**Kick-off: hydraulic prosthetic foot with shock and torsion absorber, size 25**

Our clinics ask for a foot for active lower-limb amputees who walk on slopes and uneven ground. It should let the ankle give against oil, soften each step, and spare the socket from twisting. It is passive, with nothing to charge. We plan 1,500 a year.

**User and loads**
- User to 125 kg (1,230 N on the connector).
- 123 N m about the ankle at the end of its travel; 50 N m proof torque about the shin.
- Any oil space: 120 bar proof.
- ISO 22675 strength tests for that user, with two million cycles.

**Motion**
- Ankle: at least 5° toe-down and 2.5° toe-up.
- Resistance set separately for each direction, on the patient, in six or more repeatable steps, from 5 N m or less to 50 N m or more at 60°/s.
- Standing upright, 125 kg sinks the shin by 4 to 8 mm; it must not bottom below 1,800 N.
- Twist: at least 12° each way, with spring return.

**Fit**
- Top: the standard four-sided male pyramid, 16.3 mm across its top and 9.5 mm high, flanks undercut 15°, over a spherical seat of 25 mm radius.
- At most 195 mm from floor to the top of the connector, without shell.
- Goes into our foot shell, which is 220 mm long and 60 mm wide inside.
- At most 950 g without shell.

**Use**
- Rain, grit, −15 to 50 °C.
- The parts that flex underfoot can be changed in the clinic without opening the oil.

**Cost and making**
- Works cost €700 at most; dies and moulds for this size €15,000 at most.
- We are a precision machining shop with small moulding presses. We don't machine titanium alloy, and assembly is by hand at one bench.

## Design

**What a step does to the foot**

The worst case is the whole 1,230 N on the balls of the toes, about 100 mm ahead of the ankle pivot: 123 N m there, and 148 N m about the shin axis, 20 mm further back. At heel strike the same load stands on the heel's tip. The proof torque adds 50 N m about the shin.

**Everything on the shin axis**

I put the damper, the spring and the connector on one axis, with the ankle pin 20 mm ahead of it. A rod pin on the axis drives the piston. At 123 N m it carries 123 / 0.02 = 6.1 kN. On a 28 mm piston with 12 mm rods (503 mm²) that is 122 bar if the oil alone held it, just over the 120 bar proof, but at the end of the travel metal lands hold it. A 10 mm lever would double both figures.

Shock and twist could have a spring each. A torsion coil of the section used here needs six turns of 5.2 mm, or 31 mm of height. The foot already measures 177 mm, so it would reach 208 mm against 195. One coil, fixed against turning at both ends, does both jobs.

**An ankle that moves oil**

The piston travels 20.05 × (sin 3° + sin 6°) = 3.15 mm. With a single rod, the oil space would change by 113 mm² × 3.15 mm = 0.36 ml each step and need a compensator. Equal rods on both sides avoid that. Metal lands on the piston end the travel: on the cylinder's floor toe-up, on the upper bulkhead toe-down.

Each direction has its own ball valve and rotary plug with eight orifices, 0.8 to 0.4 mm. At 60°/s the piston moves 21 mm/s and drives 10.6 cm³/s. With a flow coefficient of 0.7, the 0.4 mm hole drops about 60 bar, or 60 N m; the 0.8 mm hole drops a sixteenth of that. A 4 mm key turns each plug from behind, and one cross pin, the keeper, holds both plugs in and stops their turn.

The body is one piece of 7075-T6: tube, cylinder, valve block and lug. The ways between the two oil chambers run inside it, so there are no hoses, and there are no cables.

**Pins and trunnion**

Both pins are 9 mm, of stainless 420. On the toes the ankle pin takes 6.13 + 1.23 = 7.4 kN. It bears 52 MPa in the 15.6 mm lug and 41 MPa on its two 10 mm PTFE-lined bushes. The rod pin bears 28 MPa on two 12 mm bushes. A set screw in a dimple fixes the ankle pin to the lug, and an acetal washer on each side of the lug takes side load. The trunnion joins rod pin and piston with an M8 × 1 stud.

**One coil for shock and twist**

The coil has six free turns, 6.2 mm wide and 5.2 mm high, on a mean radius of 11.6 mm. By hand, GJ/(2πR³n) gives about 190 N/mm; the stouter ends raise it to an estimated 203 N/mm. With 100 N of preload, 1,230 N sinks it by 5.6 mm and 10 mm takes 2,130 N. In twist it gives about 0.8 N m a degree.

Titanium alloy would save an estimated 65 g, but it would have to be bought in as a machined part. As drawn, the mass limit doesn't need it and the cost aim speaks against it, so the coil is stainless 420, hardened. Its lower end is also the cylinder's upper bulkhead. Two 6 mm dowels hold it in the tube. At 120 bar each takes 3.0 kN, which is 107 MPa of shear, but about 250 MPa of bearing in the tube's wall.

The sleeve slides and turns on the 35 mm tube in two slit acetal liners, 36.8 mm apart. 148 N m puts 4.0 kN on each: 8.5 MPa on the projected area. A stop screw in a window of the tube ends rebound and twist. Downward travel ends on a cone all round the tube's rim, which spares the screw.

**Leaves underfoot**

Carbon leaves carry toe and heel. At the rear of its slit the toe leaf takes 1,230 N × 132 mm = 162 N m on 32 × 8 mm: 470 MPa, against about 1,200 for the laminate. It holds some 39 cm³, or 60 g. A steel leaf of the same stiffness would be 0.8 times as thick and weigh about 190 g more, which breaks the 950 g limit. The slit lets the carrier's web pass down to the heel leaf and lets the halves of the toe follow uneven ground. Both leaves thin toward the tip, as the moment does.

**Making 1,500 a year**

- *Carrier:* milled from 7075-T6 billet. Forging would need dies, and the bores, pockets and seats would still be milled. Its pockets have round corners, which the cutter leaves. It is bead-peened and anodised.
- *Body:* turned, milled and drilled, then hard anodised inside too. The coat closes each bore by 0.04 mm, so the running bores are cut to allow for it and honed.
- *Sleeve:* turned from 7075-T6 bar. A 45° cone with round ends fills the corner of its cap, where the shin's bending turns.
- *Steel pieces:* turned from bar. Wearing pieces are of 420; the plugs are of 303, for their fine drilling. Only the two check springs are coiled, from 304 wire.
- *Leaves:* cured in dies, then trimmed and drilled square to their seats.
- *Gaiter:* pressed in nitrile between core and ring, and stripped off both.

Bought parts are mainly O-rings, balls, dowels, bushes, thrust washers and screws. The heel screws are bought in titanium alloy, for their 15 N m.

**Bench order and clinic work**

Pins first close the body's two bypass drillings. The lower rod seal follows, then balls, springs and plugs, then the keeper and its screw. The piston enters from above and the trunnion from below. The coil closes the cylinder and is dowelled. Oil goes in under vacuum through the upper rod. Gaiter and sleeve follow, and the stop screw keeps the sleeve on. The two pins join this unit to the carrier, and the leaves come last.

In the clinic the heel leaf comes off with two screws, which bares the single toe screw. Taking out the stop screw frees the sleeve for new liners. Neither job opens the oil.

**Check against the brief**

- *125 kg, 123 N m, ISO 22675:* missed: the ultimate load is not met by calculation, and the rest, with the two million cycles, is to be tested. The carrier is the first concern, at an estimated 200 MPa round its pocket under 1,230 N on the toes; the test's static loads are higher. Even for 100 kg the ultimate load is 3,360 N, 2.7 times as much: on the same lever about 550 MPa in the carrier, past its yield of some 500, and 1,280 MPa in the toe leaf, past its 1,200. On the heel's tip, 65 mm behind the foot plate's edge, it puts some 1,340 MPa in the 39 × 5 mm heel leaf. Before release the carrier's cheeks and both leaves must become stouter, worked out at the ultimate load for 125 kg, which takes from the 95 g still free and stiffens toe and heel; pins, stud, dowels, tube, leaf screws and foot plate must still be checked at that load. The model doesn't have these changes yet: its cheeks and leaves are still the weaker ones reckoned here. Nobody should walk on this foot before they have passed the ultimate test.
- *50 N m twist:* to be tested. The coil takes 12.6 N m and the screw's tip 2.3 kN, which should bed it slightly into the window's flank.
- *120 bar:* to be tested. Each bypass bore leaves 1.7 mm of the cylinder's wall, or about 100 MPa in hoop; beside the milled openings only 0.9 mm is left, over a short height, where the stress must be worked out first.
- *Ankle travel:* met, 6° and 3° against 5° and 2.5°, from upright with the heel 9 mm above the toes. On a flat sole the toe-up stop already bears, so our shell's heel rise must be checked against those 9 mm.
- *Resistance:* eight marked settings for each direction against six, each steady within some 10° of its mark, met; about 4 to 60 N m, to be tested.
- *Sink:* met by calculation, 5.6 mm upright against 4 to 8, with the end at 2,130 N against 1,800. On the toes, liner friction of 0.06 takes some 480 N and leaves about 3 mm.
- *Twist:* met, 15° each way against 12°, with spring return.
- *Connector:* met, 16.3 mm across and 9.5 mm high, with 15° flanks over a 25 mm radius.
- *Height:* met, 177 mm of 195 with the heel 9 mm up, plug included.
- *Shell:* met, 197 mm long of 220 and 52 mm wide of 60.
- *Mass:* met as drawn, 855 g of 950; to be reckoned again with the stouter cheeks and leaves.
- *Rain and grit:* the gaiter covers the sliding joint; to be tested.
- *−15 to 50 °C:* to be tested. There is no compensator; the oil's swell, some 0.1 ml, must go into the free room of the seal grooves, which is still to be worked out with the seals pressed outward.
- *Clinic changes:* met, three screws free both leaves and the oil stays closed.
- *€700 and €15,000:* not costed; parts, bench time for 1,500 a year, dies and moulds must be priced before release. The steel coil and the milled carrier and body serve them.

The coil is the other weak spot: at full travel it works close to yield, so it is preset and shot-peened. Its fatigue life under shock and twist together must still be worked out.

design.py (build123d, millimetres) builds the pieces and their assembly, and ends with product, the parts list, where each made piece names the folder of its shop programs. Its other words: bodies: what moves as one, the first standing still; joins: how the copies of a body hold; joints: a tree, each at 0 in the pose drawn; holds_by: the pair that keeps a setting, or hand, or load; flexible: thin and springy; stops: copies that meet at the end of a range; loops: pins that close a linkage; springs: their two ends; order: each copy with the way it comes from, and how far; show: about six seconds of the product at work; along: threaded on before the wire is fixed; bends: pressed aside as the other moves; part_of: the larger machine; carries: the load of its use; yearly: how many are made in a year; spec: the ratings, loads, sizes and flows of such a product; turn: leaves its place by turning; drives: what moves each axis; tools: tool points with their payload. Part 1 of 2:

FILE: design.py
"""Passive hydraulic ankle-foot with shock and torsion absorber, size 25, without sock and shell.

The foot's pieces have their origin where the shin axis meets the line of the two pins, x through the ankle pin.
Each leaf spring has its own at the datum of its dies, with z square to its seat.
The shin's pieces have theirs on the shin axis, at the height of the ankle pin.
"""

from functools import cache
from math import asin, cos, hypot, radians, sin, sqrt, tan

from build123d import *


# Axes
LEVER = 20  # ankle pin ahead of the shin axis
ARM = LEVER + 0.05  # between the pins: the rod pin's arc strays 0.06 at most to either side of the shin axis, which the play of pins and piston takes up
ROD_PIN_X = LEVER - ARM
DORSI, PLANTAR = 3, 6
SHOCK, TWIST = 10, 15
LEAN = DORSI
ANKLE_HEIGHT = 51.72
LEAD_IN = 0.4  # chamfer at the mouth of each fit

# Toe spring: rows of x, top face, thickness; then its outline, cut square to the seat, in rows of distance along the seat and half width
SEAT_Z, SEAT_ANGLE = -11.4, 9
TOE_REAR, TOE_REAR_R, TOE_ROOT_T, TOE_SEAT_END = -50, 18.5, 8.2, -20
TOE_ROWS = [(0, -12, 7.8), (27, -20, 7.3), (52, -32.1, 6.3), (76, -44.6, 4.6), (99, -52, 3.1), (121, -54.5, 2.5), (143, -53.4, 2)]
TOE_EDGE = [(-33, 20.3), (1, 20.7), (29, 21.5), (55, 23), (81, 25), (101, 25.9), (125, 24.7), (146, 22.4)]
SLIT_END, SLIT_HALF = -12, 4.5  # the slit's rear end
SLIT_EDGE = [(58, SLIT_HALF), (88, 5.1), (106, 6.2), (125, 8.6), (146, 12)]
TOE_TIP_R, TIP_LIFT = 3.5, 1
TOE_SCREW_X, TOE_SCREW_D, TOE_HEAD_D, TOE_HEAD_H = -36, 10, 16, 6.5
TOE_SCREW_PITCH, TOE_SCREW_L, TOE_HOLE, TOE_WASHER_D, TOE_WASHER_T = 1.5, 22, 10.5, 20, 2

# Heel spring
HEEL_Z, HEEL_ANGLE = -37.2, 4.5
HEEL_FRONT, HEEL_ROOT_T, HEEL_SEAT_END, HEEL_FRONT_R = 48.5, 5, 14, 3
HEEL_ROWS = [(2, -37.9, 4.8), (-12, -38.6, 4.2), (-25, -40.2, 3.6), (-39, -43, 2.8), (-50, -45.7, 2.2), (-57, -45.5, 2)]
HEEL_REAR, HEEL_REAR_R, HEEL_HALF, HEEL_REAR_HALF = -54.5, 12, 19.5, 19
HEEL_SCREW_X, HEEL_SCREW_Y, HEEL_SCREW_D, HEEL_SCREW_PITCH, HEEL_SCREW_L, HEEL_HOLE = 33, 9.5, 6, 1, 12, 6.6

# Both leaves: carbon and epoxy prepreg, with a plain-weave ply on each face and lengthwise fibres between, of which every sixth ply is woven at 45 degrees.
# The plies end one by one from the middle of the stack: 33 fall to 8 along the toe spring, and 20 to 8 along the heel spring.
# The laminate bears about 1200 MPa in bending, and sees 500 under a 125 kg wearer. Each leaf is cured as a blank in true-size dies, then trimmed and drilled.
PLY_T, BIAS_STEP = 0.25, 6
TOE_DATUM, HEEL_DATUM = (104, -13), (-30, -2)  # each leaf's origin, the datum of its dies: along its seat, and square to it

# Carrier
CHEEK_HALF, CHIN_HALF, WEB_HALF, PLATE_HALF = 20, 10.5, 3.5, 19
FRONT_X, FRONT_ANGLE = 29.3, 34
DECK_Z, DECK_END, CHEEK_Z, CHEEK_FLAT, BROW_Z, CHIN_TOP = 7.4, -20, 9.7, (0, 11), 5.6, 2.5
NOSE_R, CHIN_R, BROW_R, SWEEP_R, EDGE_R, ROOT_R, LIP_GAP = 10, 7, 4, 40, 0.8, 2, 0.4
LEDGE_Z, BOSS_X, BOSS_R, BOSS_RUN_OUT = 1.3, -33, 12, -12.5
WEB_REAR_X, WEB_REAR_R = -10.5, 8
PLATE_TOP, PLATE_KNEE, LIP_TOP, LIP_BOTTOM, LIP_FRONT, PLATE_R = -33.4, (38, -34.9), -40.8, -45.6, 53.5, 4
ROLL_R = 5  # the foot plate's rear end, on which the heel spring rolls as it bends
PAD_KNEE, PAD_HALF = (37, -32.4), 15.5  # gives the heel screws 7 mm of thread
WINDOW_AT, WINDOW_L, WINDOW_W = (24.5, -26), 21, 7  # behind the toe spring
POCKET_FRONT, POCKET_R = 30.8, 4.2
POCKET_REAR, POCKET_FLOOR, EYE_POCKET_REAR, EYE_POCKET_HALF = 7.5, -8.7, -9.2, 5.9
# The cheeks carry 155 N m past the rod pin. They are highest there, and the trunnion's pocket runs out in a slim tail, so that no corner stands in their tension:
# it stays under 200 MPa, and the carrier is peened
TAIL_START, TAIL_X, TAIL_R, TAIL_BLEND_R, TAIL_FLOOR = -7, -16, 3.2, 30, -4

# Pivots
PIN_D, PIN_PLAY, PIN_END_PLAY, BUSH_D, BUSH_PRESS, ROD_BUSH_L, ANKLE_BUSH_L = 9, 0.04, 0.3, 11, 0.04, 12, 10
WASHER_D, WASHER_T, LUG_HALF = 12.5, 1, 7.8
POCKET_HALF = LUG_HALF + WASHER_T + 0.05  # a washer on each side of the lug takes the shin's side load before the set screw or the trunnion can
BUSH_INNER = (EYE_POCKET_HALF + 0.1, POCKET_HALF + 0.1)  # the bushes lie close to eye and lug, which spares the pins in bending
PIN_L = 2 * (CHEEK_HALF + WASHER_T) + PIN_END_PLAY
PIN_SCREW_D, PIN_SCREW_PITCH, PIN_SCREW_L, PIN_TAP, PIN_DRILL = 5, 0.8, 8, 9.5, 12
PIN_HEAD_D, PIN_HEAD_RIM, PIN_HEAD_H = 12, 1.1, 2.8
GRUB_D = 3
GRUB_PITCH, GRUB_L, GRUB_TIP_D, DIMPLE_D, DOWEL_PRESS = 0.5, 5, 2, 3.1, 0.02  # the dimple lies on the pin's neutral axis

# Hydraulic body
TUBE_D, TUBE_TOP, TUBE_BORE, SEAT_SHOULDER = 35, 89.5, 30.2, 40.5
# The body's fits hold after hard anodising, which adds half its thickness to each face; cylinder, rod bore and plug bores are coated too, and then honed to size
COAT, HONING = 0.04, 0.02  # the coat's thickness, and what the hone takes off a diameter
CONE_TOP, CONE_ANGLE = 24.2, 36
BLOCK_Z, BLOCK_R, BLOCK_HALF, BLOCK_REAR_R, SHOULDER_X = 12, 21.5, 18, 18.3, -11.7
BLOCK_CORNER_R, BLOCK_EAR_R, BLOCK_BLEND_R, BLEND_ANGLE, RIM_R = 2, 1.2, 4.2, 38, 1
NOTCH_X, NOTCH_D, NOTCH_FLOOR = -12.6, 5, 15.4  # shows each adjuster's rim from the side
LUG_R, LUG_BLEND_X = 8.2, 23.5
LUG_FACE_X, LUG_FACE_ANGLE = 28, 22
CYLINDER_D, FLOOR_Z, ROD_D, ROD_PLAY = 28, 23, 12, 0.04
FLOOR_R, FLOOR_RELIEF = 1.5, 0.8  # the floor hangs on the cylinder's wall at each push-off, so their corner is round, and the piston's rim is cut back to clear it
PISTON_T, PISTON_PLAY, LAND_D, LAND_H = 8, 0.08, 21, 0.4
BULKHEAD_Z = FLOOR_Z + PISTON_T + ARM * (sin(radians(DORSI)) + sin(radians(PLANTAR)))
EASED_D, EASED_RAMP = 28.9, 1.3  # at its mouth and at the scallops the cylinder is wider than its seals, with ramps of 19 degrees
SCALLOP_D, SCALLOP_W, SCALLOP_OFFSET = 16, 1.5, 8
SCALLOP_Z = BULKHEAD_Z - SCALLOP_W
# The oil swells by 0.1 ml from -15 to 50 C, and the seals give way by as much into the free room of their grooves
ROD_SEAL_Z, ROD_SEAL_BORE, ROD_GROOVE_D, GROOVE_W, SMALL_GROOVE_W = 17.5, 11.5, 15.3, 2.7, 2  # for cords of 2 and 1.5

# Valves
VALVE_Y, VALVE_Z, VALVE_REAR = 12.5, 17.8, -16.5
VALVE_HEAD_BORE, VALVE_BORE, VALVE_STEP, VALVE_END, VALVE_PLAY, PLUG_GAP = 7.5, 6.5, -6.2, 2, 0.03, 0.25
VALVE_RAMP = (VALVE_HEAD_BORE - VALVE_BORE) / 2 / tan(radians(30))  # leads the plug's seal into its bore
VALVE_KEY, VALVE_KEY_DEPTH, CHIP_ROOM = 4, 3, 0.5  # for a 4 mm hexagon key
VALVE_SEAL_X, VALVE_GROOVE_D = -4.7, 4.1
# Eight settings between two stops, from 4 to 61 N m at 60 degrees a second; seen from behind, clockwise brings a smaller orifice under the port.
# The port spans one step, so each orifice opens as the last one shuts, and the damping rises steadily between the settings.
PORT_X, PORT_D, ORIFICES, ORIFICE_STEP, SETTING = -1.5, 2, (0.8, 0.7, 0.65, 0.6, 0.55, 0.5, 0.45, 0.4), 35, 3
VALVE_RANGE = [-SETTING * ORIFICE_STEP, (len(ORIFICES) - 1 - SETTING) * ORIFICE_STEP]
TICK_R, TICK_DEPTH, INDEX_Z, INDEX_DEPTH = 2.7, 0.2, 13, 0.7  # a tick for each setting, read against a dot under the plug
INDEX_X = INDEX_DEPTH - sqrt(BLOCK_REAR_R**2 - VALVE_Y**2)
# One round keeper lies across both plugs, in their grooves: it holds them against the oil, and a nose in each groove ends the turn on it.
# It slides in from the far side, through a hole that leaves the cylinder's floor whole, and a screw beside its waist keeps it there.
KEEPER_X, KEEPER_D, KEEPER_L, KEEPER_SINK, KEEPER_CHAMFER, KEEPER_PLAY = -9.3, 2.5, 33.6, 0.2, 0.2, 0.05
CAM_R, CAM_NOSE_R, CAM_PLAY, CAM_LEAD = 1.9, 3.4, 0.1, 2  # each flank of the nose leads by the angle that takes up the play
KEEPER_WAIST_D, KEEPER_WAIST_L, KEEPER_SCREW_OFFSET = 1.4, 2.6, 2.3
KEEPER_SCREW_D, KEEPER_SCREW_PITCH, KEEPER_SCREW_L, KEEPER_HEAD_D, KEEPER_TAP, KEEPER_DRILL = 3, 0.5, 6, 6.72, 6.8, 7.7
KEEPER_Y, KEEPER_Z, KEEPER_SCREW_X = BLOCK_HALF - KEEPER_SINK - KEEPER_L / 2, VALVE_Z - CAM_R - CAM_PLAY - KEEPER_D / 2, KEEPER_X - KEEPER_SCREW_OFFSET
KEEPER_HOLE = KEEPER_GROOVE_W = KEEPER_D + 2 * KEEPER_PLAY
KEEPER_HOLE_L = KEEPER_L + 2 * KEEPER_SINK
BALL_D, BALL_LIFT, CHAMBER_D, CHAMBER_END, SEAT_D = 4, 0.6, 5, 5.4, 3
BYPASS_X, BYPASS_D, BLANKING_D, BLANKING_L = 9.5, 1.8, 2, 4
BLANKING_REAM, BYPASS_L = BLANKING_L + 1, SCALLOP_Z + SCALLOP_W / 2 - BLOCK_Z
CHECK_SPRING_D, CHECK_SPRING_WIRE = 2.2, 0.2
LIFT_PIN_D, LIFT_PIN_L = 1.5, 5  # lies in the spring, and keeps a fast flow from driving the ball onto the opposite seat
# The plantar valve's ball shuts on the body's seat, the dorsi valve's on the mouth of its plug
BALL_SEATED, BALL_IN_SPRING = (sqrt(BALL_D**2 - d**2) / 2 for d in (SEAT_D, CHECK_SPRING_D - 2 * CHECK_SPRING_WIRE))
BALL_X = (CHAMBER_END + (CHAMBER_D - SEAT_D) / 2 / tan(radians(59)) - BALL_SEATED, VALVE_END - PLUG_GAP + BALL_SEATED)
SEAT_END = BALL_X[1] + BALL_D / 2 + BALL_LIFT + LIFT_PIN_L
CHECK_SPRING_L = SEAT_END - BALL_X[1] - BALL_IN_SPRING
CHECK_SPRING_X = (BALL_X[0] - BALL_IN_SPRING - CHECK_SPRING_L, SEAT_END - CHECK_SPRING_L)
PLUG_BORE_L = VALVE_END - PLUG_GAP - CHECK_SPRING_X[0]

# Piston and trunnion, measured from the rod pin
EYE_D, EYE_HALF, NECK_D, NECK_R, EYE_SHOULDER, EYE_END = 16.4, 5.4, 11.4, 3, 11.5, 7.9  # a solid neck keeps the eye's bending out of the stud
# The stud is M8 x 1, set with threadlocker and tightened to 10 N m: 6 kN keep the shoulder shut, and the waist's root swings 130 MPa about 420 at the ankle's rated moment
STUD_D, STUD_PITCH, STUD_L, STUD_TAP, STUD_DRILL, WAIST_D, WAIST_L, WAIST_R = 8, 1, 12, 13.5, 15.5, 6.4, 4, 1.25
PISTON_Z = FLOOR_Z + ARM * sin(radians(DORSI))
PISTON_SEAL_Z, PISTON_GROOVE_D, ROD_TOP, SPANNER_Y, SPANNER_D, SPANNER_DEPTH = PISTON_Z + 3.6, 24.7, 46, 8.2, 2.5, 3
FILL_D, FILL_PITCH, FILL_SCREW_L, FILL_TAP, FILL_WAY_D, FILL_WASHER_T = 4, 0.7, 6, 7, 1.5, 1
FILL_WAY_Z = PISTON_Z + PISTON_T + 1

# Coil: six free turns give 203 N/mm, and 12.6 N m at full twist; 125 kg sink it by 5.6 mm, and it ends its travel at 2130 N.
# The turns see 500 MPa of shear under 125 kg, and 860 at the end of the travel, for which the coil is preset and shot-peened.
COIL_D, COIL_BORE, COIL_MOUTH, COIL_TOP, COIL_PITCH, COIL_TURNS, COIL_SLOT = 29.4, 14, 15.5, 100.9, 7.2, 7, 2
BELLY_D, BELLY_START, BELLY_RAMP = 17, 2, 6.5  # the bore is wider in the free turns, so that they flex, and their roots stay stout
SLOT_START, SLOT_ANGLE, SLOT_END_D, SLOT_END_SHIFT = 46.6, -45, 4, 0.9  # each end hole lies over toward its solid ring, and leaves the turn's root whole
SLOT_TOP = SLOT_START + COIL_TURNS * COIL_PITCH
SLOT_ENDS = [Plane((0, 0, z), z_dir=(cos(radians(SLOT_ANGLE)), sin(radians(SLOT_ANGLE)), 0)) for z in (SLOT_START - SLOT_END_SHIFT, SLOT_TOP + SLOT_END_SHIFT)]
BULKHEAD_SEAL_Z, BULKHEAD_GROOVE_D, BULKHEAD_TOP, COLLAR_TOP, PILOT_PLAY, COLLAR_PLAY = 37.2, 25.6, 41, 48.5, 0.04, 0.1
BULKHEAD_BORE = ROD_D + 0.2  # only the seal touches the upper rod; the lower rod and the crown guide the piston, in honed hard anodising
# The collar stands on the tube's shoulder. Two pins, where the shin's bending leaves the tube unstressed, hold it down and clock it; each is tapped to be drawn out
LOCK_Z, LOCK_D, LOCK_L, LOCK_SINK, LOCK_THREAD_D, LOCK_THREAD_L = 44.5, 6, 8, 0.3, 4, 5
LOCK_OVER = 0.01  # an m6 pin is so much over size, and the collar's holes are ground to 6: a light press, which the thin web under the slot bears
LOCK_FLOOR = TUBE_D / 2 - LOCK_SINK - LOCK_L + 0.3  # each pin is shut in between the floor of its hole and the lower liner
# The dogs stand across the foot, so that neither root lies where the upper ring takes the last turn's load, just past the end hole
KEY_W, KEY_H, KEY_D, KEY_PLAY, KEY_CHAMFER, KEY_ROOT_R = 8, 2.3, 24, 0.02, 0.3, 0.5  # two ground dogs in a ground slot of the pyramid, with 0.1 degree of lash
COIL_PRELOAD = 0.5  # the preset coil is so much longer than its room, and holds the sleeve out against its stop with 100 N
FLANGE_Z, KEY_TOP = COIL_TOP - COIL_PRELOAD, COIL_TOP + KEY_H

# Sleeve, liners, stop screw and gaiter
SLEEVE_D, SEAM_Z, DOME_R, DOME_CENTRE, DOME_RIM_D, SHOULDER_R = 45, 44.5, 25, 87.2, 23.8, 3
SPIGOT_D, SPIGOT_Z, BEAD_H, BEAD_W = 41.2, 39, 0.4, 1.2
# The liners lie 37 apart and stand 0.45 proud of the sleeve's bore; the upper one is wholly on the tube once the sleeve has sunk by 2.4.
# With 125 kg on the toes they bear 11 MPa at the crown, half of what acetal does without creep, and they slide while their friction is under 0.15; greased, it is 0.06
LINER_D, LINER_BORE, LINER_L, LINER_Z, LINER_END_PLAY, LINER_SLIT, LINER_CHAMFER = 38, 35.1, 13.5, (40.2, 77), 0.3, 2, 0.3
ROOM_D, ROOM_TOP, CEILING_Z, CEILING_R = 36, 101, 104, 0.5
# The cap takes the shin's bending round the corner of the room, so a cone of 45 degrees with round ends fills that corner, and the cap is peened inside
LANDING_D, LANDING_H, CAP_R = 32.4, 1, 2.5  # at the end of the travel this cone lands on a like one all round the tube's rim
FLANGE_AF, FLANGE_R, FLANGE_PLAY = 26, 7.2, 0.1  # the pyramid's square flange clocks the sleeve, and carries the torque of the twist stop
FLANGE_CHAMFER = CEILING_R - FLANGE_PLAY / 2  # clears the round root of its recess
STOP_Z, STOP_HEAD_D, STOP_HEAD_H, STOP_SEAT, STOP_SPOT_D, STOP_KEY, STOP_KEY_DEPTH, STOP_HEAD_R = 66, 7.5, 2.2, 22.1, 8, 2.5, 1.5, 0.5
STOP_THREAD, STOP_PITCH, STOP_THREAD_L, STOP_TIP_D, STOP_TIP_R, STOP_RELIEF_D, STOP_RELIEF_W = 6, 0.5, 4.2, 5.3, 15.2, 5.3, 0.8  # M6 x 0.5, set with threadlocker and tightened to 2.5 N m
# The screw's plain tip ends rebound and twist. It rests on the window's top with 630 MPa, and the proof torque of 50 N m beds it 0.03 into a flank
STOP_WINDOW_W, STOP_WINDOW_R, STOP_BEVEL, STOP_OVERRUN = 10, 2, 0.25, 0.5  # each half of the window; its bevel keeps a bruise away from the liner, and the tip never meets its lower end
GAITER_OUTSIDE = [(22.4, SEAM_Z), (22.4, 40), (21.4, 34.6), (18.4, 29.8), (19.1, 27.6), (18.4, 27)]
GAITER_BELLY, GAITER_LIP_TOP, GAITER_STRETCH = (20.2, 35), 29.2, (0.052, 0.025)

# Standard four-sided male pyramid over a spherical seat of radius 25
PYRAMID_AF, PYRAMID_TOP, FLANK_ANGLE, FLANK_R, PYRAMID_D, CROWN_D, CROWN_H = 16.3, 118.7, 15, 2.6, 19.2, 15.4, 1.3
PYRAMID_SEAT_D, PYRAMID_SINK, PYRAMID_MOUTH, PLUG_RISE = 23, 0.5, 9, 1.1
PYRAMID_FLANGE_D, PYRAMID_PRESS, PYRAMID_BORE, PYRAMID_MOUTH_DEPTH, PLUG_GROOVE_D, PLUG_GROOVE_W, PLUG_BARB_D = 30.6, 0.02, 7, 4, 9.8, 1.5, 9.6
NOSE_D, NOSE_Z, KEY_FLOOR = COIL_BORE - 0.2, FLANGE_Z - 1.5, KEY_TOP + 0.1  # the nose centres the coil's top
KEY_MOUTH_W, KEY_MOUTH_Z = KEY_W + 2 * KEY_ROOT_R + 0.2, FLANGE_Z + KEY_ROOT_R + 0.1  # clears the dogs' roots
SLEEVE_TOP = DOME_CENTRE + sqrt(DOME_R**2 - (DOME_RIM_D / 2) ** 2)

# Turned outlines as rows of (diameter, z), each in order from the end at which it starts
CAP_CONE = [(ROOM_D, TUBE_TOP + SHOCK - (ROOM_D - LANDING_D) / 2), (LANDING_D - 2 * (ROOM_TOP - TUBE_TOP - SHOCK), ROOM_TOP)]
SLEEVE_INSIDE = [(ROOM_D + 0.6, SPIGOT_Z), (ROOM_D, SPIGOT_Z + LEAD_IN), *CAP_CONE, (PYRAMID_SEAT_D + 0.6, ROOM_TOP),
                 (PYRAMID_SEAT_D + 0.6, CEILING_Z), (PYRAMID_SEAT_D, CEILING_Z + 0.5), (PYRAMID_SEAT_D, SLEEVE_TOP)]
SLEEVE_SPIGOT = [(SPIGOT_D, SPIGOT_Z), (SPIGOT_D + 2 * BEAD_H, SPIGOT_Z + BEAD_H), (SPIGOT_D + 2 * BEAD_H, SPIGOT_Z + BEAD_W), (SPIGOT_D, SPIGOT_Z + BEAD_W + 2 * BEAD_H), (SPIGOT_D, SEAM_Z),
                 (SLEEVE_D - 0.6, SEAM_Z), (SLEEVE_D, SEAM_Z + 0.3)]
TUBE_OUTSIDE = [(LANDING_D, TUBE_TOP), (LANDING_D + 2 * LANDING_H, TUBE_TOP - LANDING_H), (TUBE_D, TUBE_TOP - LANDING_H - 0.7), (TUBE_D, CONE_TOP)]
TUBE_MOUTH = [(TUBE_BORE + 1.6, TUBE_TOP), (TUBE_BORE, TUBE_TOP - 3), (TUBE_BORE, SEAT_SHOULDER)]
CYLINDER = [(EASED_D, SEAT_SHOULDER), (CYLINDER_D, SEAT_SHOULDER - EASED_RAMP), (CYLINDER_D, BULKHEAD_Z + EASED_RAMP), (EASED_D, BULKHEAD_Z), (EASED_D, SCALLOP_Z), (CYLINDER_D, SCALLOP_Z - EASED_RAMP), (CYLINDER_D, FLOOR_Z)]
ROD, PISTON_D, PISTON_TOP = ROD_D - ROD_PLAY, CYLINDER_D - PISTON_PLAY, PISTON_Z + PISTON_T
LOWER_ROD = [(ROD - 0.8, EYE_SHOULDER), (ROD, EYE_SHOULDER + 1), (ROD, PISTON_Z), (LAND_D, PISTON_Z), (LAND_D + 2 * LAND_H, PISTON_Z + LAND_H), (PISTON_D - 2 * FLOOR_RELIEF, PISTON_Z + LAND_H), (PISTON_D, PISTON_Z + FLOOR_R)]
UPPER_ROD = [(ROD - 0.8, ROD_TOP), (ROD, ROD_TOP - 1), (ROD, PISTON_TOP), (LAND_D, PISTON_TOP), (LAND_D + 2 * LAND_H, PISTON_TOP - LAND_H), (PISTON_D, PISTON_TOP - LAND_H)]
STUD_TOP = EYE_SHOULDER + STUD_L
STUD = [(STUD_D - 1.4, STUD_TOP), (STUD_D, STUD_TOP - 0.7), (STUD_D, EYE_SHOULDER + WAIST_R), (WAIST_D + 2 * WAIST_R, EYE_SHOULDER + WAIST_R), (WAIST_D + 2 * WAIST_R, EYE_SHOULDER), (NECK_D, EYE_SHOULDER)]
PLUG_D, PLUG_HEAD_D, PLUG_TIP, PLUG_STEP = VALVE_BORE - VALVE_PLAY, VALVE_HEAD_BORE - 0.1, PLUG_GAP - VALVE_END, VALVE_RAMP - VALVE_STEP + 0.1
PLUG_STEM = [(PLUG_D - 0.6, PLUG_TIP), (PLUG_D, PLUG_TIP + 0.8), (PLUG_D, PLUG_STEP), (PLUG_HEAD_D, PLUG_STEP)]
PLUG_HEAD = [(PLUG_HEAD_D - 1.2, -VALVE_REAR), (PLUG_HEAD_D, -VALVE_REAR - 0.6)]
PILOT_D, COLLAR_D = CYLINDER_D - PILOT_PLAY, TUBE_BORE - COLLAR_PLAY
COIL_FOOT = [(PILOT_D - 0.6, BULKHEAD_Z), (PILOT_D, BULKHEAD_Z + 0.8), (PILOT_D, SEAT_SHOULDER), (COLLAR_D - 0.6, SEAT_SHOULDER), (COLLAR_D, SEAT_SHOULDER + 0.3), (COLLAR_D, COLLAR_TOP - 0.8)]
COIL_BARREL = [(KEY_D, KEY_TOP), (KEY_D, COIL_TOP + 2 * KEY_ROOT_R), (KEY_D + 4 * KEY_ROOT_R, COIL_TOP), (COIL_D - 1, COIL_TOP), (COIL_D, COIL_TOP - 0.5), (COIL_D, COLLAR_TOP)]
COIL_BELLY = [(COIL_BORE, SLOT_TOP - BELLY_START), (BELLY_D, SLOT_TOP - BELLY_START - BELLY_RAMP), (BELLY_D, SLOT_START + BELLY_START + BELLY_RAMP), (COIL_BORE, SLOT_START + BELLY_START)]
SEAT_FIT, SEAT_TOP = PYRAMID_SEAT_D + PYRAMID_PRESS, SLEEVE_TOP - PYRAMID_SINK
PYRAMID_OUTSIDE = [(CROWN_D, PYRAMID_TOP), (PYRAMID_D, PYRAMID_TOP - CROWN_H), (PYRAMID_D, SEAT_TOP), (SEAT_FIT - 0.6, SEAT_TOP), (SEAT_FIT, SEAT_TOP - 0.3), (SEAT_FIT, CEILING_Z)]
PYRAMID_NOSE = [(NOSE_D - 2 * LEAD_IN, NOSE_Z), (NOSE_D, NOSE_Z + LEAD_IN), (NOSE_D, FLANGE_Z)]
STOP_TIP = STOP_TIP_R - STOP_SEAT
STOP_SHANK = [(STOP_TIP_D - 0.2, STOP_TIP), (STOP_TIP_D, STOP_TIP + 0.1), (STOP_TIP_D, -STOP_THREAD_L - 0.35), (STOP_THREAD, -STOP_THREAD_L), (STOP_THREAD, 0), (STOP_HEAD_D, 0)]

BOTTOM = (Align.CENTER, Align.CENTER, Align.MIN)
TOP = (Align.CENTER, Align.CENTER, Align.MAX)
FAR = 70


def seat(x):
    """Height of the carrier's underside, where the toe spring is bolted."""
    return SEAT_Z - x * tan(radians(SEAT_ANGLE))


def heel_seat(x):
    """Height of the foot plate's underside, where the heel spring is bolted."""
    return HEEL_Z - x * tan(radians(HEEL_ANGLE))


def front(z):
    """The carrier's sloping front."""
    return FRONT_X - z * tan(radians(FRONT_ANGLE))


def web_rear(z):
    return WEB_REAR_X - z * tan(radians(FRONT_ANGLE))


def meet(edge, floor):
    """Where a sloping edge x(z) meets a seat z(x)."""
    x = edge(0)
    for _ in range(20):
        x = edge(floor(x))
    return x, floor(x)


def cone(d):
    """Length of a 118 degree drill point."""
    return d / 2 / tan(radians(59))


def corner(sketch, *points):
    """The sketch's vertices at these points."""
    return [sketch.vertices().sort_by_distance((*p, 0))[0] for p in points]


def turned(*outline):
    """A half section through points (diameter, z), to be revolved about the z axis."""
    with BuildSketch(Plane.XZ) as section:
        Polygon(*[(d / 2, z) for d, z in outline], align=None)
    return section.sketch


def drilled(d, depth):
    """A drilled hole with its point, from z = 0 down."""
    with BuildPart(mode=Mode.PRIVATE) as hole:
        revolve(turned((0, 0), (d, 0), (d, -depth), (0, -depth - cone(d))), Axis.Z)
    return hole.part


def cross_bore(d, half):
    """A bore along y through a width of twice half, with a lead-in at each mouth."""
    with BuildPart(mode=Mode.PRIVATE) as bore:
        mouth = [(d, half - LEAD_IN), (d + 2 * LEAD_IN, half), (0, half)]
        revolve(turned(*mouth, *[(size, -z) for size, z in mouth[::-1]]), Axis.Z)
    return bore.part.rotate(Axis.X, 90)


def groove(inner, outer, z, width):
    return turned((inner, z - width / 2), (outer, z - width / 2), (outer, z + width / 2), (inner, z + width / 2))


LOCK_PLANES = [Plane((0, 0, LOCK_Z), z_dir=(0, side, 0)) for side in (-1, 1)]
KEEPER_MOUTH = Plane((KEEPER_X, BLOCK_HALF, KEEPER_Z), z_dir=(0, 1, 0))
KEEPER_SCREW_PLANE = Plane((KEEPER_SCREW_X, KEEPER_Y, BLOCK_Z), z_dir=(0, 0, -1))
SCALLOPS = [tuple(Vector(BYPASS_X, side * VALVE_Y).normalized() * SCALLOP_OFFSET + Vector(0, 0, SCALLOP_Z)) for side in (1, -1)]
TOE_SCREW_PLANE = Plane((TOE_SCREW_X, 0, seat(TOE_SCREW_X)), z_dir=(-sin(radians(SEAT_ANGLE)), 0, -cos(radians(SEAT_ANGLE))))
HEEL_SCREW_PLANES = [Plane((HEEL_SCREW_X, y, heel_seat(HEEL_SCREW_X)), z_dir=(-sin(radians(HEEL_ANGLE)), 0, -cos(radians(HEEL_ANGLE)))) for y in (-HEEL_SCREW_Y, HEEL_SCREW_Y)]
TOE_PLACE, HEEL_PLACE = (Pos(0, 0, z) * Rot(0, angle, 0) * Pos(along, 0, up) for z, angle, (along, up) in ((SEAT_Z, SEAT_ANGLE, TOE_DATUM), (HEEL_Z, HEEL_ANGLE, HEEL_DATUM)))
TOE_SCREWS, HEEL_SCREWS = ([(place.inverse() * Location(plane)).position for plane in planes] for place, planes in ((TOE_PLACE, [TOE_SCREW_PLANE]), (HEEL_PLACE, HEEL_SCREW_PLANES)))


# Leaf springs: the stack of plies is cured between matched dies, and trimmed to its outline
def below(end, angle, height, rows, drop):
    """All that lies under one face of a leaf: straight along the seat to x = end, then curved through the rows."""
    way = 1 if rows[-1][0] > end else -1
    curve = [(end, height(end) - drop / cos(radians(angle)))] + [(x, z - t * bool(drop)) for x, z, t in rows]
    (xa, za), (xb, zb) = curve[-2:]
    root, tip = end - way * FAR, xb + way * FAR / 2
    with BuildPart() as under:
        with BuildSketch(Plane.XZ):
            with BuildLine():
                face = Spline(curve, tangents=[(way, -way * tan(radians(angle))), (xb - xa, (zb - za) + TIP_LIFT)])
                Polyline(face @ 1, (tip, zb), (tip, -2 * FAR), (root, -2 * FAR), (root, height(root) - drop / cos(radians(angle))), face @ 0)
            make_face()
        extrude(amount=FAR - 20, both=True)
    return under.part


@cache
def toe_faces():
    return [below(TOE_SEAT_END, SEAT_ANGLE, seat, TOE_ROWS, drop).moved(TOE_PLACE.inverse()) for drop in (0, TOE_ROOT_T)]


@cache
def heel_faces():
    return [below(HEEL_SEAT_END, HEEL_ANGLE, heel_seat, HEEL_ROWS, drop).moved(HEEL_PLACE.inverse()) for drop in (0, HEEL_ROOT_T)]


def toe_plan():
    with BuildSketch(Plane((-TOE_DATUM[0], 0, 0))) as plan:
        with BuildLine():
            root = TOE_EDGE[0][1]
            Line((TOE_REAR, TOE_REAR_R - root), (TOE_REAR, root - TOE_REAR_R))
            ThreePointArc((SLIT_END, SLIT_HALF), (SLIT_END - SLIT_HALF, 0), (SLIT_END, -SLIT_HALF))
            for side in (1, -1):
                outer, inner = ([(x, side * y) for x, y in rows] for rows in (TOE_EDGE, SLIT_EDGE))
                rear = RadiusArc((TOE_REAR, side * (root - TOE_REAR_R)), (TOE_REAR + TOE_REAR_R, side * root), side * TOE_REAR_R)
                Spline(rear @ 1, *outer[1:], tangents=[(1, 0), (1, -side * 0.16)])
                Line(outer[-1], inner[-1])
                Spline((SLIT_END, side * SLIT_HALF), *inner, tangents=[(1, 0), (1, side * 0.22)])
        make_face()
        fillet(plan.vertices().group_by(Axis.X)[-1], TOE_TIP_R)
    return plan.sketch


def heel_plan():
    with BuildSketch(Plane((-HEEL_DATUM[0], 0, 0))) as plan:
        Polygon((HEEL_FRONT, HEEL_HALF), (HEEL_REAR, HEEL_REAR_HALF), (HEEL_REAR, -HEEL_REAR_HALF), (HEEL_FRONT, -HEEL_HALF), align=None)
        fillet(plan.vertices().group_by(Axis.X)[0], HEEL_REAR_R)
        fillet(plan.vertices().group_by(Axis.X)[-1], HEEL_FRONT_R)
    return plan.sketch


def leaf_spring(plan, faces, screws, hole):
    with BuildPart() as leaf:
        extrude(plan, FAR, both=True)
        add(faces[0], mode=Mode.INTERSECT)
        add(faces[1], mode=Mode.SUBTRACT)
        with Locations(*screws):
            Cylinder(hole / 2, FAR, mode=Mode.SUBTRACT)
    return leaf.part


def make_toe_spring():
    return leaf_spring(toe_plan(), toe_faces(), TOE_SCREWS, TOE_HOLE)


def make_heel_spring():
    return leaf_spring(heel_plan(), heel_faces(), HEEL_SCREWS, HEEL_HOLE)


def cheek_profile():
    rear, nose = TOE_REAR - 5, meet(front, seat)
    with BuildSketch(Plane.XZ) as side:
        Polygon((rear, seat(rear)), nose, (front(BROW_Z), BROW_Z), (CHEEK_FLAT[1], CHEEK_Z), (CHEEK_FLAT[0], CHEEK_Z), (DECK_END, DECK_Z), (rear, DECK_Z), align=None)
        fillet(corner(side, nose), NOSE_R)
        fillet(corner(side, (front(BROW_Z), BROW_Z)), BROW_R)
        fillet(corner(side, (CHEEK_FLAT[1], CHEEK_Z)), NOSE_R)
        fillet(corner(side, (CHEEK_FLAT[0], CHEEK_Z), (DECK_END, DECK_Z)), SWEEP_R)
    return side.sketch


def keel_profile():
    """Side of the web and the foot plate, with the lip that the heel spring lies against."""
    root, heel, stop = meet(web_rear, seat), meet(web_rear, heel_seat), HEEL_FRONT + LIP_GAP
    knee = (LIP_FRONT, (FRONT_X - LIP_FRONT) / tan(radians(FRONT_ANGLE)))
    lip = (stop - (heel_seat(stop) - LIP_BOTTOM) * tan(radians(HEEL_ANGLE)), LIP_BOTTOM)
    with BuildSketch(Plane.XZ) as side:
        Polygon((SLIT_END, seat(SLIT_END)), root, heel, (stop, heel_seat(stop)), lip, (LIP_FRONT, LIP_BOTTOM), knee, (front(CHIN_TOP), CHIN_TOP), (SLIT_END, 0), align=None)
        fillet(corner(side, root), WEB_REAR_R)
        fillet(corner(side, heel), ROLL_R)
        fillet(corner(side, knee, (LIP_FRONT, LIP_BOTTOM)), ROOT_R)
    return side.sketch


def deck_plan():
    """The raised deck: round about the toe screw, widening to the cheeks."""
    run = BOSS_RUN_OUT - BOSS_X
    flare = asin(CHEEK_HALF / hypot(run, CHEEK_HALF)) - asin(BOSS_R / hypot(run, CHEEK_HALF))
    touch = (BOSS_X - BOSS_R * sin(flare), BOSS_R * cos(flare))
    wide = (LEVER, CHEEK_HALF + (LEVER - BOSS_RUN_OUT) * tan(flare))
    with BuildSketch() as plan:
        with BuildLine():
            ThreePointArc(touch, (BOSS_X - BOSS_R, 0), (touch[0], -touch[1]))
            Polyline(touch, wide, (wide[0], -wide[1]), (touch[0], -touch[1]))
        make_face()
    return plan.sketch


def creases(part):
    """The edges at which two faces meet at an angle."""
    faces = part.faces()
    def sharp(edge):
        a, b = [f.normal_at(edge @ 0.5) for f in faces if edge in f.edges()]
        return a.get_angle(b) > 5
    return part.edges().filter_by(sharp)


def relief_profile(knee, half):
    """Room for each half of the toe spring, between chin and foot plate."""
    plate_top = [(-FAR, PLATE_TOP), (web_rear(PLATE_TOP), PLATE_TOP), knee, (LIP_FRONT, LIP_TOP), (FAR, LIP_TOP - 6)]
    nose = meet(front, seat)
    with BuildSketch(Plane.XZ.offset(half)) as room:
        Polygon(*plate_top, (FAR, CHEEK_Z), (front(CHEEK_Z), CHEEK_Z), nose, (-FAR, seat(-FAR)), align=None)
        fillet(corner(room, nose), CHIN_R)
        fillet(corner(room, knee), NOSE_R)
    return room.sketch


def window_profile():
    with BuildSketch(Plane.XZ) as window:
        with Locations(WINDOW_AT):
            SlotOverall(WINDOW_L, WINDOW_W, rotation=-HEEL_ANGLE)
    return window.sketch


def rear_plan():
    with BuildSketch() as plan:
        with Locations((TOE_REAR + FAR, 0)):
            RectangleRounded(2 * FAR, 2 * CHEEK_HALF, TOE_REAR_R)
    return plan.sketch


def make_carrier():
    with BuildPart() as relief:
        extrude(relief_profile(PAD_KNEE, WEB_HALF), CHEEK_HALF)
        fillet(relief.faces().sort_by(Axis.Y)[-1].edges(), ROOT_R)
        extrude(relief_profile(PLATE_KNEE, PAD_HALF), CHEEK_HALF)

    # Chin, web and foot plate
    with BuildPart() as keel:
        extrude(keel_profile(), PLATE_HALF, both=True)
        with BuildSketch():
            with Locations((LIP_FRONT - FAR, 0)):
                RectangleRounded(2 * FAR, 2 * PLATE_HALF, PLATE_R)
        extrude(amount=FAR, both=True, mode=Mode.INTERSECT)
        with Locations(*[(0, side * (CHIN_HALF + FAR / 2), WINDOW_AT[1]) for side in (1, -1)]):
            Box(2 * FAR, FAR, FAR, align=BOTTOM, mode=Mode.SUBTRACT)
        add([relief.part, relief.part.mirror(Plane.XZ)], mode=Mode.SUBTRACT)
        slope = keel.edges().filter_by(GeomType.LINE).filter_by(lambda e: abs(abs(e.center().Y) - WEB_HALF) < 0.01 and abs(e.center().X - front(e.center().Z)) < 0.01)
        fillet(slope, EDGE_R)

    # The step round the deck
    with BuildPart() as ledge:
        with BuildSketch(Plane.XY.offset(LEDGE_Z)):
            with Locations((-FAR / 2, 0)):
                Rectangle(FAR + LEVER, FAR + LEVER)
            add(deck_plan(), mode=Mode.SUBTRACT)
        extrude(amount=LEVER)
        fillet([e for e in ledge.faces().sort_by(Axis.Z)[0].edges() if abs(e.center().Y) < CHEEK_HALF + 5 and TOE_REAR < e.center().X < 0], ROOT_R)

    with BuildPart() as carrier:
        extrude(cheek_profile(), CHEEK_HALF, both=True)
        extrude(rear_plan(), FAR, both=True, mode=Mode.INTERSECT)
        add(ledge.part, mode=Mode.SUBTRACT)
        fillet(creases(carrier.part), EDGE_R)
        add(keel.part)

        # Window in the web, and pockets for the body's lug and the trunnion
        extrude(window_profile(), CHEEK_HALF, both=True, mode=Mode.SUBTRACT)
        extrude(pocket_plan(), FAR, mode=Mode.SUBTRACT)
        extrude(tail_plan(), FAR, mode=Mode.SUBTRACT)

        # Bush seats, and tapped holes for the springs
        with Locations((ROD_PIN_X, 0, 0), (LEVER, 0, 0)):
            add(cross_bore(BUSH_D, CHEEK_HALF), mode=Mode.SUBTRACT)
        with Locations(TOE_SCREW_PLANE):
            Cylinder(TOE_SCREW_D / 2, 2 * TOE_SCREW_L, mode=Mode.SUBTRACT)
        with Locations(*HEEL_SCREW_PLANES):
            Cylinder(HEEL_SCREW_D / 2, 2 * HEEL_SCREW_L, mode=Mode.SUBTRACT)
    return carrier.part


def pocket_plan():
    with BuildSketch(Plane.XY.offset(POCKET_FLOOR)) as plan:
        with Locations(((POCKET_REAR + POCKET_FRONT) / 2, 0)):
            RectangleRounded(POCKET_FRONT - POCKET_REAR, 2 * POCKET_HALF, POCKET_R)
        with Locations(((EYE_POCKET_REAR + LEVER) / 2, 0)):
            RectangleRounded(LEVER - EYE_POCKET_REAR, 2 * EYE_POCKET_HALF, POCKET_R)
    return plan.sketch


def tail_plan():
    """The slim run-out of the trunnion's pocket, in the half of the carrier that is stretched."""
    run = hypot(TAIL_START - TAIL_X, EYE_POCKET_HALF)
    flare = asin(EYE_POCKET_HALF / run) - asin(TAIL_R / run)
    touch = (TAIL_X - TAIL_R * sin(flare), TAIL_R * cos(flare))
    with BuildSketch(Plane.XY.offset(TAIL_FLOOR)) as plan:
        with BuildLine():
            ThreePointArc(touch, (TAIL_X - TAIL_R, 0), (touch[0], -touch[1]))
            for side in (1, -1):
                Polyline((touch[0], side * touch[1]), (TAIL_START, side * EYE_POCKET_HALF), (LEVER, side * EYE_POCKET_HALF), (LEVER, 0))
        make_face()
        fillet(corner(plan, (TAIL_START, EYE_POCKET_HALF), (TAIL_START, -EYE_POCKET_HALF)), TAIL_BLEND_R)
    return plan.sketch


def lug_face(z):
    return LUG_FACE_X - z * tan(radians(LUG_FACE_ANGLE))


def cone_z(r):
    """Height of the turned shoulder under the tube."""
    return CONE_TOP - (r - TUBE_D / 2) * tan(radians(CONE_ANGLE))


def block_plan():
    """The valve block: round behind, flat at the sides, blending into the lug in front."""
    ear, flat = sqrt(BLOCK_REAR_R**2 - SHOULDER_X**2), sqrt(BLOCK_R**2 - BLOCK_HALF**2)
    blend = (BLOCK_R * cos(radians(BLEND_ANGLE)), BLOCK_R * sin(radians(BLEND_ANGLE)))
    nose, neck = LEVER + LUG_R + 4, LUG_HALF + 0.4
    with BuildSketch() as plan:
        with BuildLine():
            ThreePointArc((SHOULDER_X, ear), (-BLOCK_REAR_R, 0), (SHOULDER_X, -ear))
            Line((nose, neck), (nose, -neck))
            for side in (1, -1):
                Polyline((SHOULDER_X, side * ear), (SHOULDER_X, side * BLOCK_HALF), (flat, side * BLOCK_HALF))
                RadiusArc((flat, side * BLOCK_HALF), (blend[0], side * blend[1]), side * BLOCK_R)
                Polyline((blend[0], side * blend[1]), (LUG_BLEND_X, side * neck), (nose, side * neck))
        make_face()
        for side in (1, -1):
            fillet(corner(plan, (flat, side * BLOCK_HALF)), BLOCK_CORNER_R)
            fillet(corner(plan, (SHOULDER_X, side * BLOCK_HALF)), BLOCK_EAR_R)
            fillet(corner(plan, (SHOULDER_X, side * ear), (blend[0], side * blend[1]), (LUG_BLEND_X, side * neck)), BLOCK_BLEND_R)
    return plan.sketch


def ahead_of_lug():
    """All that lies before the face that leans back from the lug's nose to the tube."""
    top = (LUG_FACE_X - TUBE_D / 2 - 0.3) / tan(radians(LUG_FACE_ANGLE))
    with BuildSketch(Plane.XZ) as side:
        Polygon((lug_face(-LUG_R), -LUG_R), (FAR, -LUG_R), (FAR, top), (lug_face(top), top), align=None)
    return side.sketch


def lug_profile():
    with BuildSketch(Plane.XZ) as side:
        with Locations((LEVER, 0)):
            Circle(LUG_R)
            Rectangle(2 * LUG_R, BLOCK_Z + 1, align=(Align.CENTER, Align.MIN))
    return side.sketch - ahead_of_lug()


def stop_plane(side):
    """Square to the stop screw at full twist to that side."""
    return Plane.YZ.rotated((0, 0, side * TWIST))


def stop_window(side):
    """One half of the window: its flank lies along the stop screw's tip at full twist."""
    with BuildSketch(stop_plane(side).offset(TUBE_D / 2 - STOP_BEVEL)) as window:
        with Locations((side * (STOP_TIP_D - STOP_WINDOW_W) / 2, STOP_Z - (SHOCK + STOP_OVERRUN) / 2)):
            RectangleRounded(STOP_WINDOW_W, SHOCK + STOP_OVERRUN + STOP_TIP_D, STOP_WINDOW_R)
    return window.sketch

def make_body():
    rim = LEVER + LUG_R + 4
    with BuildPart() as lug:
        extrude(lug_profile(), LUG_HALF, both=True)
        fillet(lug.edges().filter_by(lambda e: abs(e.center().Y) > 1 and e.center().Z < BLOCK_Z), EDGE_R)

    with BuildPart() as body:
        # Tube, shoulder and lug
        revolve(turned((0, BLOCK_Z), (2 * rim, BLOCK_Z), (2 * rim, cone_z(rim)), *TUBE_OUTSIDE[::-1], (0, TUBE_TOP)), Axis.Z)
        add(lug.part)
        fillet(body.edges().filter_by(lambda e: abs(e.center().Z - BLOCK_Z) < 0.01 and e.length < 2 * rim), ROOT_R)

        # Plan and front of the valve block
        extrude(block_plan(), 2 * FAR, both=True, mode=Mode.INTERSECT)
        extrude(ahead_of_lug(), FAR, both=True, mode=Mode.SUBTRACT)
        on_face = lambda p: abs(p.X - lug_face(p.Z)) < 0.01
        rims = body.edges().filter_by(lambda e: BLOCK_Z + 1 < (e @ 0.5).Z < CONE_TOP - 0.02 and abs((e @ 0.5).Z - cone_z(hypot((e @ 0.5).X, (e @ 0.5).Y))) < 0.01 and not on_face(e @ 0.5))
        fillet(rims, RIM_R)

        # Tube, cylinder with its two scallops, and rod bore with its seal groove
        revolve(turned((0, TUBE_TOP), *TUBE_MOUTH, *CYLINDER, (ROD_D + 2 * LEAD_IN, FLOOR_Z), (ROD_D, FLOOR_Z - LEAD_IN), (ROD_D, BLOCK_Z + LEAD_IN), (ROD_D + 2 * LEAD_IN, BLOCK_Z), (0, BLOCK_Z)), Axis.Z, mode=Mode.SUBTRACT)
        fillet(body.edges().filter_by(GeomType.CIRCLE).filter_by(lambda e: abs(e.arc_center.Z - FLOOR_Z) < 0.01 and abs(2 * e.radius - CYLINDER_D) < 0.01), FLOOR_R)
        with Locations(*SCALLOPS):
            Cylinder(SCALLOP_D / 2, SCALLOP_W, align=BOTTOM, mode=Mode.SUBTRACT)
        revolve(groove(0, ROD_GROOVE_D, ROD_SEAL_Z, GROOVE_W), Axis.Z, mode=Mode.SUBTRACT)

        # Each valve: stepped bore, ball chamber and seat; port, bypass bore, notch and index dot
        seat_at = -CHAMBER_END - cone(CHAMBER_D - SEAT_D)
        with BuildPart(mode=Mode.PRIVATE) as bore:
            revolve(turned((0, BLOCK_R), (VALVE_HEAD_BORE, BLOCK_R), (VALVE_HEAD_BORE, VALVE_RAMP - VALVE_STEP), (VALVE_BORE, -VALVE_STEP), (VALVE_BORE, -VALVE_END),
                           (CHAMBER_D, -VALVE_END), (CHAMBER_D, -CHAMBER_END), (SEAT_D, seat_at), (SEAT_D, -SEAT_END), (0, -SEAT_END)), Axis.Z)
        for side in (1, -1):
            with Locations(Plane((0, side * VALVE_Y, VALVE_Z), z_dir=(-1, 0, 0))):
                add(bore.part, mode=Mode.SUBTRACT)
            with Locations((PORT_X, side * VALVE_Y, VALVE_Z)):
                Cylinder(PORT_D / 2, FLOOR_Z + FLOOR_R - VALVE_Z, align=BOTTOM, mode=Mode.SUBTRACT)
            with Locations(Plane((BYPASS_X, side * VALVE_Y, BLOCK_Z), z_dir=(0, 0, -1))):
                add(drilled(BYPASS_D, BYPASS_L), mode=Mode.SUBTRACT)
                Cylinder((BLANKING_D - DOWEL_PRESS) / 2, BLANKING_REAM, align=TOP, mode=Mode.SUBTRACT)
            with Locations(Plane((NOTCH_X, side * NOTCH_FLOOR, VALVE_Z), z_dir=(0, side, 0))):
                Cylinder(NOTCH_D / 2, NOTCH_D, align=BOTTOM, mode=Mode.SUBTRACT)
            with Locations(Plane((INDEX_X, side * VALVE_Y, INDEX_Z), z_dir=(1, 0, 0))):
                Cone(3 * INDEX_DEPTH * tan(radians(30)), 0, 3 * INDEX_DEPTH, align=TOP, mode=Mode.SUBTRACT)

        # Cross hole for the keeper, and the countersunk, tapped hole for its screw
        with Locations(KEEPER_MOUTH):
            add(drilled(KEEPER_HOLE, KEEPER_HOLE_L), mode=Mode.SUBTRACT)
        with Locations(KEEPER_SCREW_PLANE):
            Cone(0, KEEPER_HEAD_D / 2, KEEPER_HEAD_D / 2, align=TOP, mode=Mode.SUBTRACT)
            Cylinder(KEEPER_SCREW_D / 2, KEEPER_TAP, align=TOP, mode=Mode.SUBTRACT)
            add(drilled(KEEPER_SCREW_D - KEEPER_SCREW_PITCH, KEEPER_DRILL), mode=Mode.SUBTRACT)

        # Ankle pin's bore with its set screw, the lock pins' holes, and the window that ends rebound and twist
        with Locations((LEVER, 0, 0)):
            add(cross_bore(PIN_D, LUG_HALF), mode=Mode.SUBTRACT)
        with BuildSketch(Plane.YZ.offset(LEVER)):
            Circle(GRUB_D / 2)
        extrude(amount=FAR, mode=Mode.SUBTRACT)
        with Locations(*LOCK_PLANES):
            Cylinder((LOCK_D - DOWEL_PRESS) / 2, TUBE_D, align=BOTTOM, mode=Mode.SUBTRACT)
        for side in (1, -1):
            extrude(stop_window(side), -TUBE_D / 4, mode=Mode.SUBTRACT)
            extrude(stop_window(side), 2 * STOP_BEVEL, taper=-45, mode=Mode.SUBTRACT)
    return body.part


def make_keeper():
    """A pin with its waist in the middle, so that it goes in either way round."""
    with BuildPart() as keeper:
        Cylinder(KEEPER_D / 2, KEEPER_L)
        chamfer(keeper.edges().filter_by(GeomType.CIRCLE), KEEPER_CHAMFER)
        revolve(groove(KEEPER_WAIST_D, KEEPER_HOLE, 0, KEEPER_WAIST_L), Axis.Z, mode=Mode.SUBTRACT)
    return keeper.part


def make_piston():
    """Piston with two equal rods; its origin is the rod pin. The raised lands are the ankle's stops."""
    with BuildPart() as piston:
        revolve(turned((0, EYE_SHOULDER), *LOWER_ROD, *UPPER_ROD[::-1], (0, ROD_TOP)), Axis.Z)
        revolve(groove(PISTON_GROOVE_D, CYLINDER_D, PISTON_SEAL_Z, GROOVE_W), Axis.Z, mode=Mode.SUBTRACT)
        with Locations(Plane((0, 0, EYE_SHOULDER), z_dir=(0, 0, -1))):
            Cylinder(STUD_D / 2, STUD_TAP, align=TOP, mode=Mode.SUBTRACT)
            add(drilled(STUD_D - STUD_PITCH, STUD_DRILL), mode=Mode.SUBTRACT)
            Cone(0, STUD_D / 2 + LEAD_IN, STUD_D / 2 + LEAD_IN, align=TOP, mode=Mode.SUBTRACT)

        # A pin spanner holds the piston while the trunnion is tightened
        with Locations((0, -SPANNER_Y, PISTON_TOP), (0, SPANNER_Y, PISTON_TOP)):
            add(drilled(SPANNER_D, SPANNER_DEPTH), mode=Mode.SUBTRACT)

        # Filling hole, which opens into the upper chamber
        with Locations((0, 0, ROD_TOP)):
            Cylinder(FILL_D / 2, FILL_TAP, align=TOP, mode=Mode.SUBTRACT)
            add(drilled(FILL_D - FILL_PITCH, ROD_TOP - PISTON_TOP), mode=Mode.SUBTRACT)
        with BuildSketch(Plane.YZ):
            with Locations((0, FILL_WAY_Z)):
                Circle(FILL_WAY_D / 2)
        extrude(amount=ROD_D, mode=Mode.SUBTRACT)
    return piston.part


def trunnion_section():
    """Stud, neck and ball, before the waist is cut."""
    joint = (NECK_D / 2, sqrt(EYE_D**2 - NECK_D**2) / 2)
    with BuildSketch(Plane.XZ) as section:
        with BuildLine():
            ball = ThreePointArc(joint, (EYE_D / 2, 0), (0, -EYE_D / 2))
            Polyline(ball @ 1, (0, STUD_TOP), *[(d / 2, z) for d, z in STUD], joint)
        make_face()
        fillet(corner(section, joint), NECK_R)
    return section.sketch


def make_trunnion():
    """The rod pin lies all round in the ground eye, and turns in the carrier's bushes."""
    with BuildPart() as trunnion:
        revolve(trunnion_section(), Axis.Z)

        # The stud's waist is rounded at both ends, against fatigue
        with BuildSketch(Plane.XZ):
            with Locations(((WAIST_D + NECK_D) / 2, EYE_SHOULDER + WAIST_L / 2)):
                RectangleRounded(NECK_D, WAIST_L, WAIST_R)
        revolve(axis=Axis.Z, mode=Mode.SUBTRACT)
        with Locations((0, 0, -EYE_END)):
            Box(FAR, 2 * EYE_HALF, FAR, align=BOTTOM, mode=Mode.INTERSECT)
        add(cross_bore(PIN_D, EYE_HALF), mode=Mode.SUBTRACT)
    return trunnion.part


def orifice_angle(k):
    return (k - SETTING) * ORIFICE_STEP


def orifice_way(k):
    return Vector(1, 0, 0).rotate(Axis.Z, orifice_angle(k))


def stop_cam():
    """The floor of the keeper's groove: round but for a nose, whose flanks meet the keeper at the softest and at the hardest setting."""
    half = radians((360 - ORIFICE_STEP * (len(ORIFICES) - 1)) / 2 + CAM_LEAD)
    flank = (CAM_R * cos(half), CAM_R * sin(half))
    with BuildSketch(Plane.XY.offset(-KEEPER_X)) as cam:
        Circle(CAM_R)
        Polygon((0, 0), (flank[0], -flank[1]), (CAM_R / cos(half), 0), flank, align=None, rotation=orifice_angle((len(ORIFICES) - 1) / 2))
        Circle(CAM_NOSE_R, mode=Mode.INTERSECT)
    return cam.sketch


def make_valve_plug():
    """Rotary plug with a ring of orifices; z is the body's -x. The mouth of its bore seats a ball or holds a spring."""
    with BuildPart() as tick:
        Cone(TICK_DEPTH, 0, TICK_DEPTH, rotation=(180, 0, 90), align=BOTTOM)
        with BuildSketch(Plane.YZ):
            Polygon((TICK_DEPTH, 0), (-TICK_DEPTH, 0), (0, -TICK_DEPTH), align=None)
        extrude(amount=-TICK_R)

    with BuildPart() as plug:
        revolve(turned((0, PLUG_TIP), *PLUG_STEM, *PLUG_HEAD[::-1], (0, -VALVE_REAR)), Axis.Z)
        revolve(groove(VALVE_GROOVE_D, VALVE_HEAD_BORE, -VALVE_SEAL_X, SMALL_GROOVE_W), Axis.Z, mode=Mode.SUBTRACT)
        revolve(groove(CAM_R, VALVE_HEAD_BORE, -KEEPER_X, KEEPER_GROOVE_W), Axis.Z, mode=Mode.SUBTRACT)
        extrude(stop_cam(), KEEPER_GROOVE_W / 2, both=True)
        with Locations((0, 0, PLUG_TIP)):
            Cylinder(SEAT_D / 2, PLUG_BORE_L, align=BOTTOM, mode=Mode.SUBTRACT)
        for k, size in enumerate(ORIFICES):
            with Locations(Plane((0, 0, -PORT_X), z_dir=orifice_way(k))):
                Cylinder(size / 2, VALVE_BORE, align=BOTTOM, mode=Mode.SUBTRACT)
            with Locations(Location(Vector(0, 0, -VALVE_REAR) - orifice_way(k) * TICK_R, (0, 0, orifice_angle(k)))):
                add(tick.part, mode=Mode.SUBTRACT)
        with Locations((0, 0, -VALVE_REAR)):
            add(key_socket(VALVE_KEY, VALVE_KEY_DEPTH), mode=Mode.SUBTRACT)
    return plug.part


def key_socket(af, depth):
    """A broached hexagon socket with its pilot hole, from z = 0 down."""
    with BuildPart(mode=Mode.PRIVATE) as socket:
        with BuildSketch():
            RegularPolygon(af / 2, 6, major_radius=False)
        extrude(amount=-depth)
        Cylinder(af / 2, depth + CHIP_ROOM, align=TOP)
    return socket.part


def flange_plan(play=0):
    """The square by which the pyramid turns the sleeve."""
    with BuildSketch(Plane.XY.offset(CEILING_Z)) as plan:
        RectangleRounded(FLANGE_AF - play, FLANGE_AF - play, FLANGE_R + 3 * play)
    return plan.sketch


def beside_key():
    """What is cut away on both sides of the coil's dogs, which leaves them a lead-in and a round root."""
    half = (KEY_W - KEY_PLAY) / 2
    with BuildSketch(Plane.XZ) as sides:
        Polygon((half, COIL_TOP), (COIL_D, COIL_TOP), (COIL_D, KEY_TOP), (half - KEY_CHAMFER, KEY_TOP), (half, KEY_TOP - KEY_CHAMFER), align=None)
        fillet(corner(sides, (half, COIL_TOP)), KEY_ROOT_R)
        mirror(about=Plane.YZ)
    return sides.sketch


def make_coil():
    """One billet: upper bulkhead of the cylinder, pinned collar, six free turns of rectangular section, and two dogs on top."""
    with BuildPart() as coil:
        revolve(turned(*COIL_FOOT, *COIL_BARREL[::-1], (COIL_MOUTH, KEY_TOP), (COIL_MOUTH, COIL_TOP), (COIL_BORE, COIL_TOP - cone(COIL_MOUTH - COIL_BORE)), *COIL_BELLY, (COIL_BORE, BULKHEAD_TOP),
                       (BULKHEAD_BORE, BULKHEAD_TOP - cone(COIL_BORE - BULKHEAD_BORE)), (BULKHEAD_BORE, BULKHEAD_Z + LEAD_IN), (BULKHEAD_BORE + 2 * LEAD_IN, BULKHEAD_Z)), Axis.Z)
        revolve(groove(BULKHEAD_GROOVE_D, CYLINDER_D, BULKHEAD_SEAL_Z, SMALL_GROOVE_W), Axis.Z, mode=Mode.SUBTRACT)
        revolve(groove(0, ROD_GROOVE_D, BULKHEAD_SEAL_Z, GROOVE_W), Axis.Z, mode=Mode.SUBTRACT)
        extrude(beside_key(), COIL_D, both=True, mode=Mode.SUBTRACT)
        with Locations(*[plane.offset(COLLAR_D / 2) for plane in LOCK_PLANES]):
            add(drilled(LOCK_D, COLLAR_D / 2 - LOCK_FLOOR), mode=Mode.SUBTRACT)

        # The helical slot, half a turn at a time, with a round end at top and bottom against cracks
        with BuildPart(mode=Mode.PRIVATE) as half_turn:
            with BuildLine() as path:
                Helix(COIL_PITCH, COIL_PITCH / 2, COIL_D / 2)
            sweep(groove(COIL_BORE - 2, COIL_D + 2, 0, COIL_SLOT), path.line, is_frenet=True)
        for k in range(2 * COIL_TURNS):
            with Locations(Location((0, 0, SLOT_START + k * COIL_PITCH / 2), (0, 0, SLOT_ANGLE + 180 * k))):
                add(half_turn.part, mode=Mode.SUBTRACT)
        with Locations(*SLOT_ENDS):
            Cylinder(SLOT_END_D / 2, COIL_D, align=BOTTOM, mode=Mode.SUBTRACT)
    return coil.part


def sleeve_section():
    shoulder = DOME_CENTRE + sqrt(DOME_R**2 - (SLEEVE_D / 2) ** 2)
    with BuildSketch(Plane.XZ) as section:
        with BuildLine():
            cap = RadiusArc((SLEEVE_D / 2, shoulder), (DOME_RIM_D / 2, SLEEVE_TOP), -DOME_R)
            Polyline(cap @ 1, *[(d / 2, z) for d, z in SLEEVE_INSIDE[::-1] + SLEEVE_SPIGOT], cap @ 0)
        make_face()
        fillet(corner(section, (SLEEVE_D / 2, shoulder)), SHOULDER_R)
        fillet(corner(section, *[(d / 2, z) for d, z in CAP_CONE]), CAP_R)
    return section.sketch
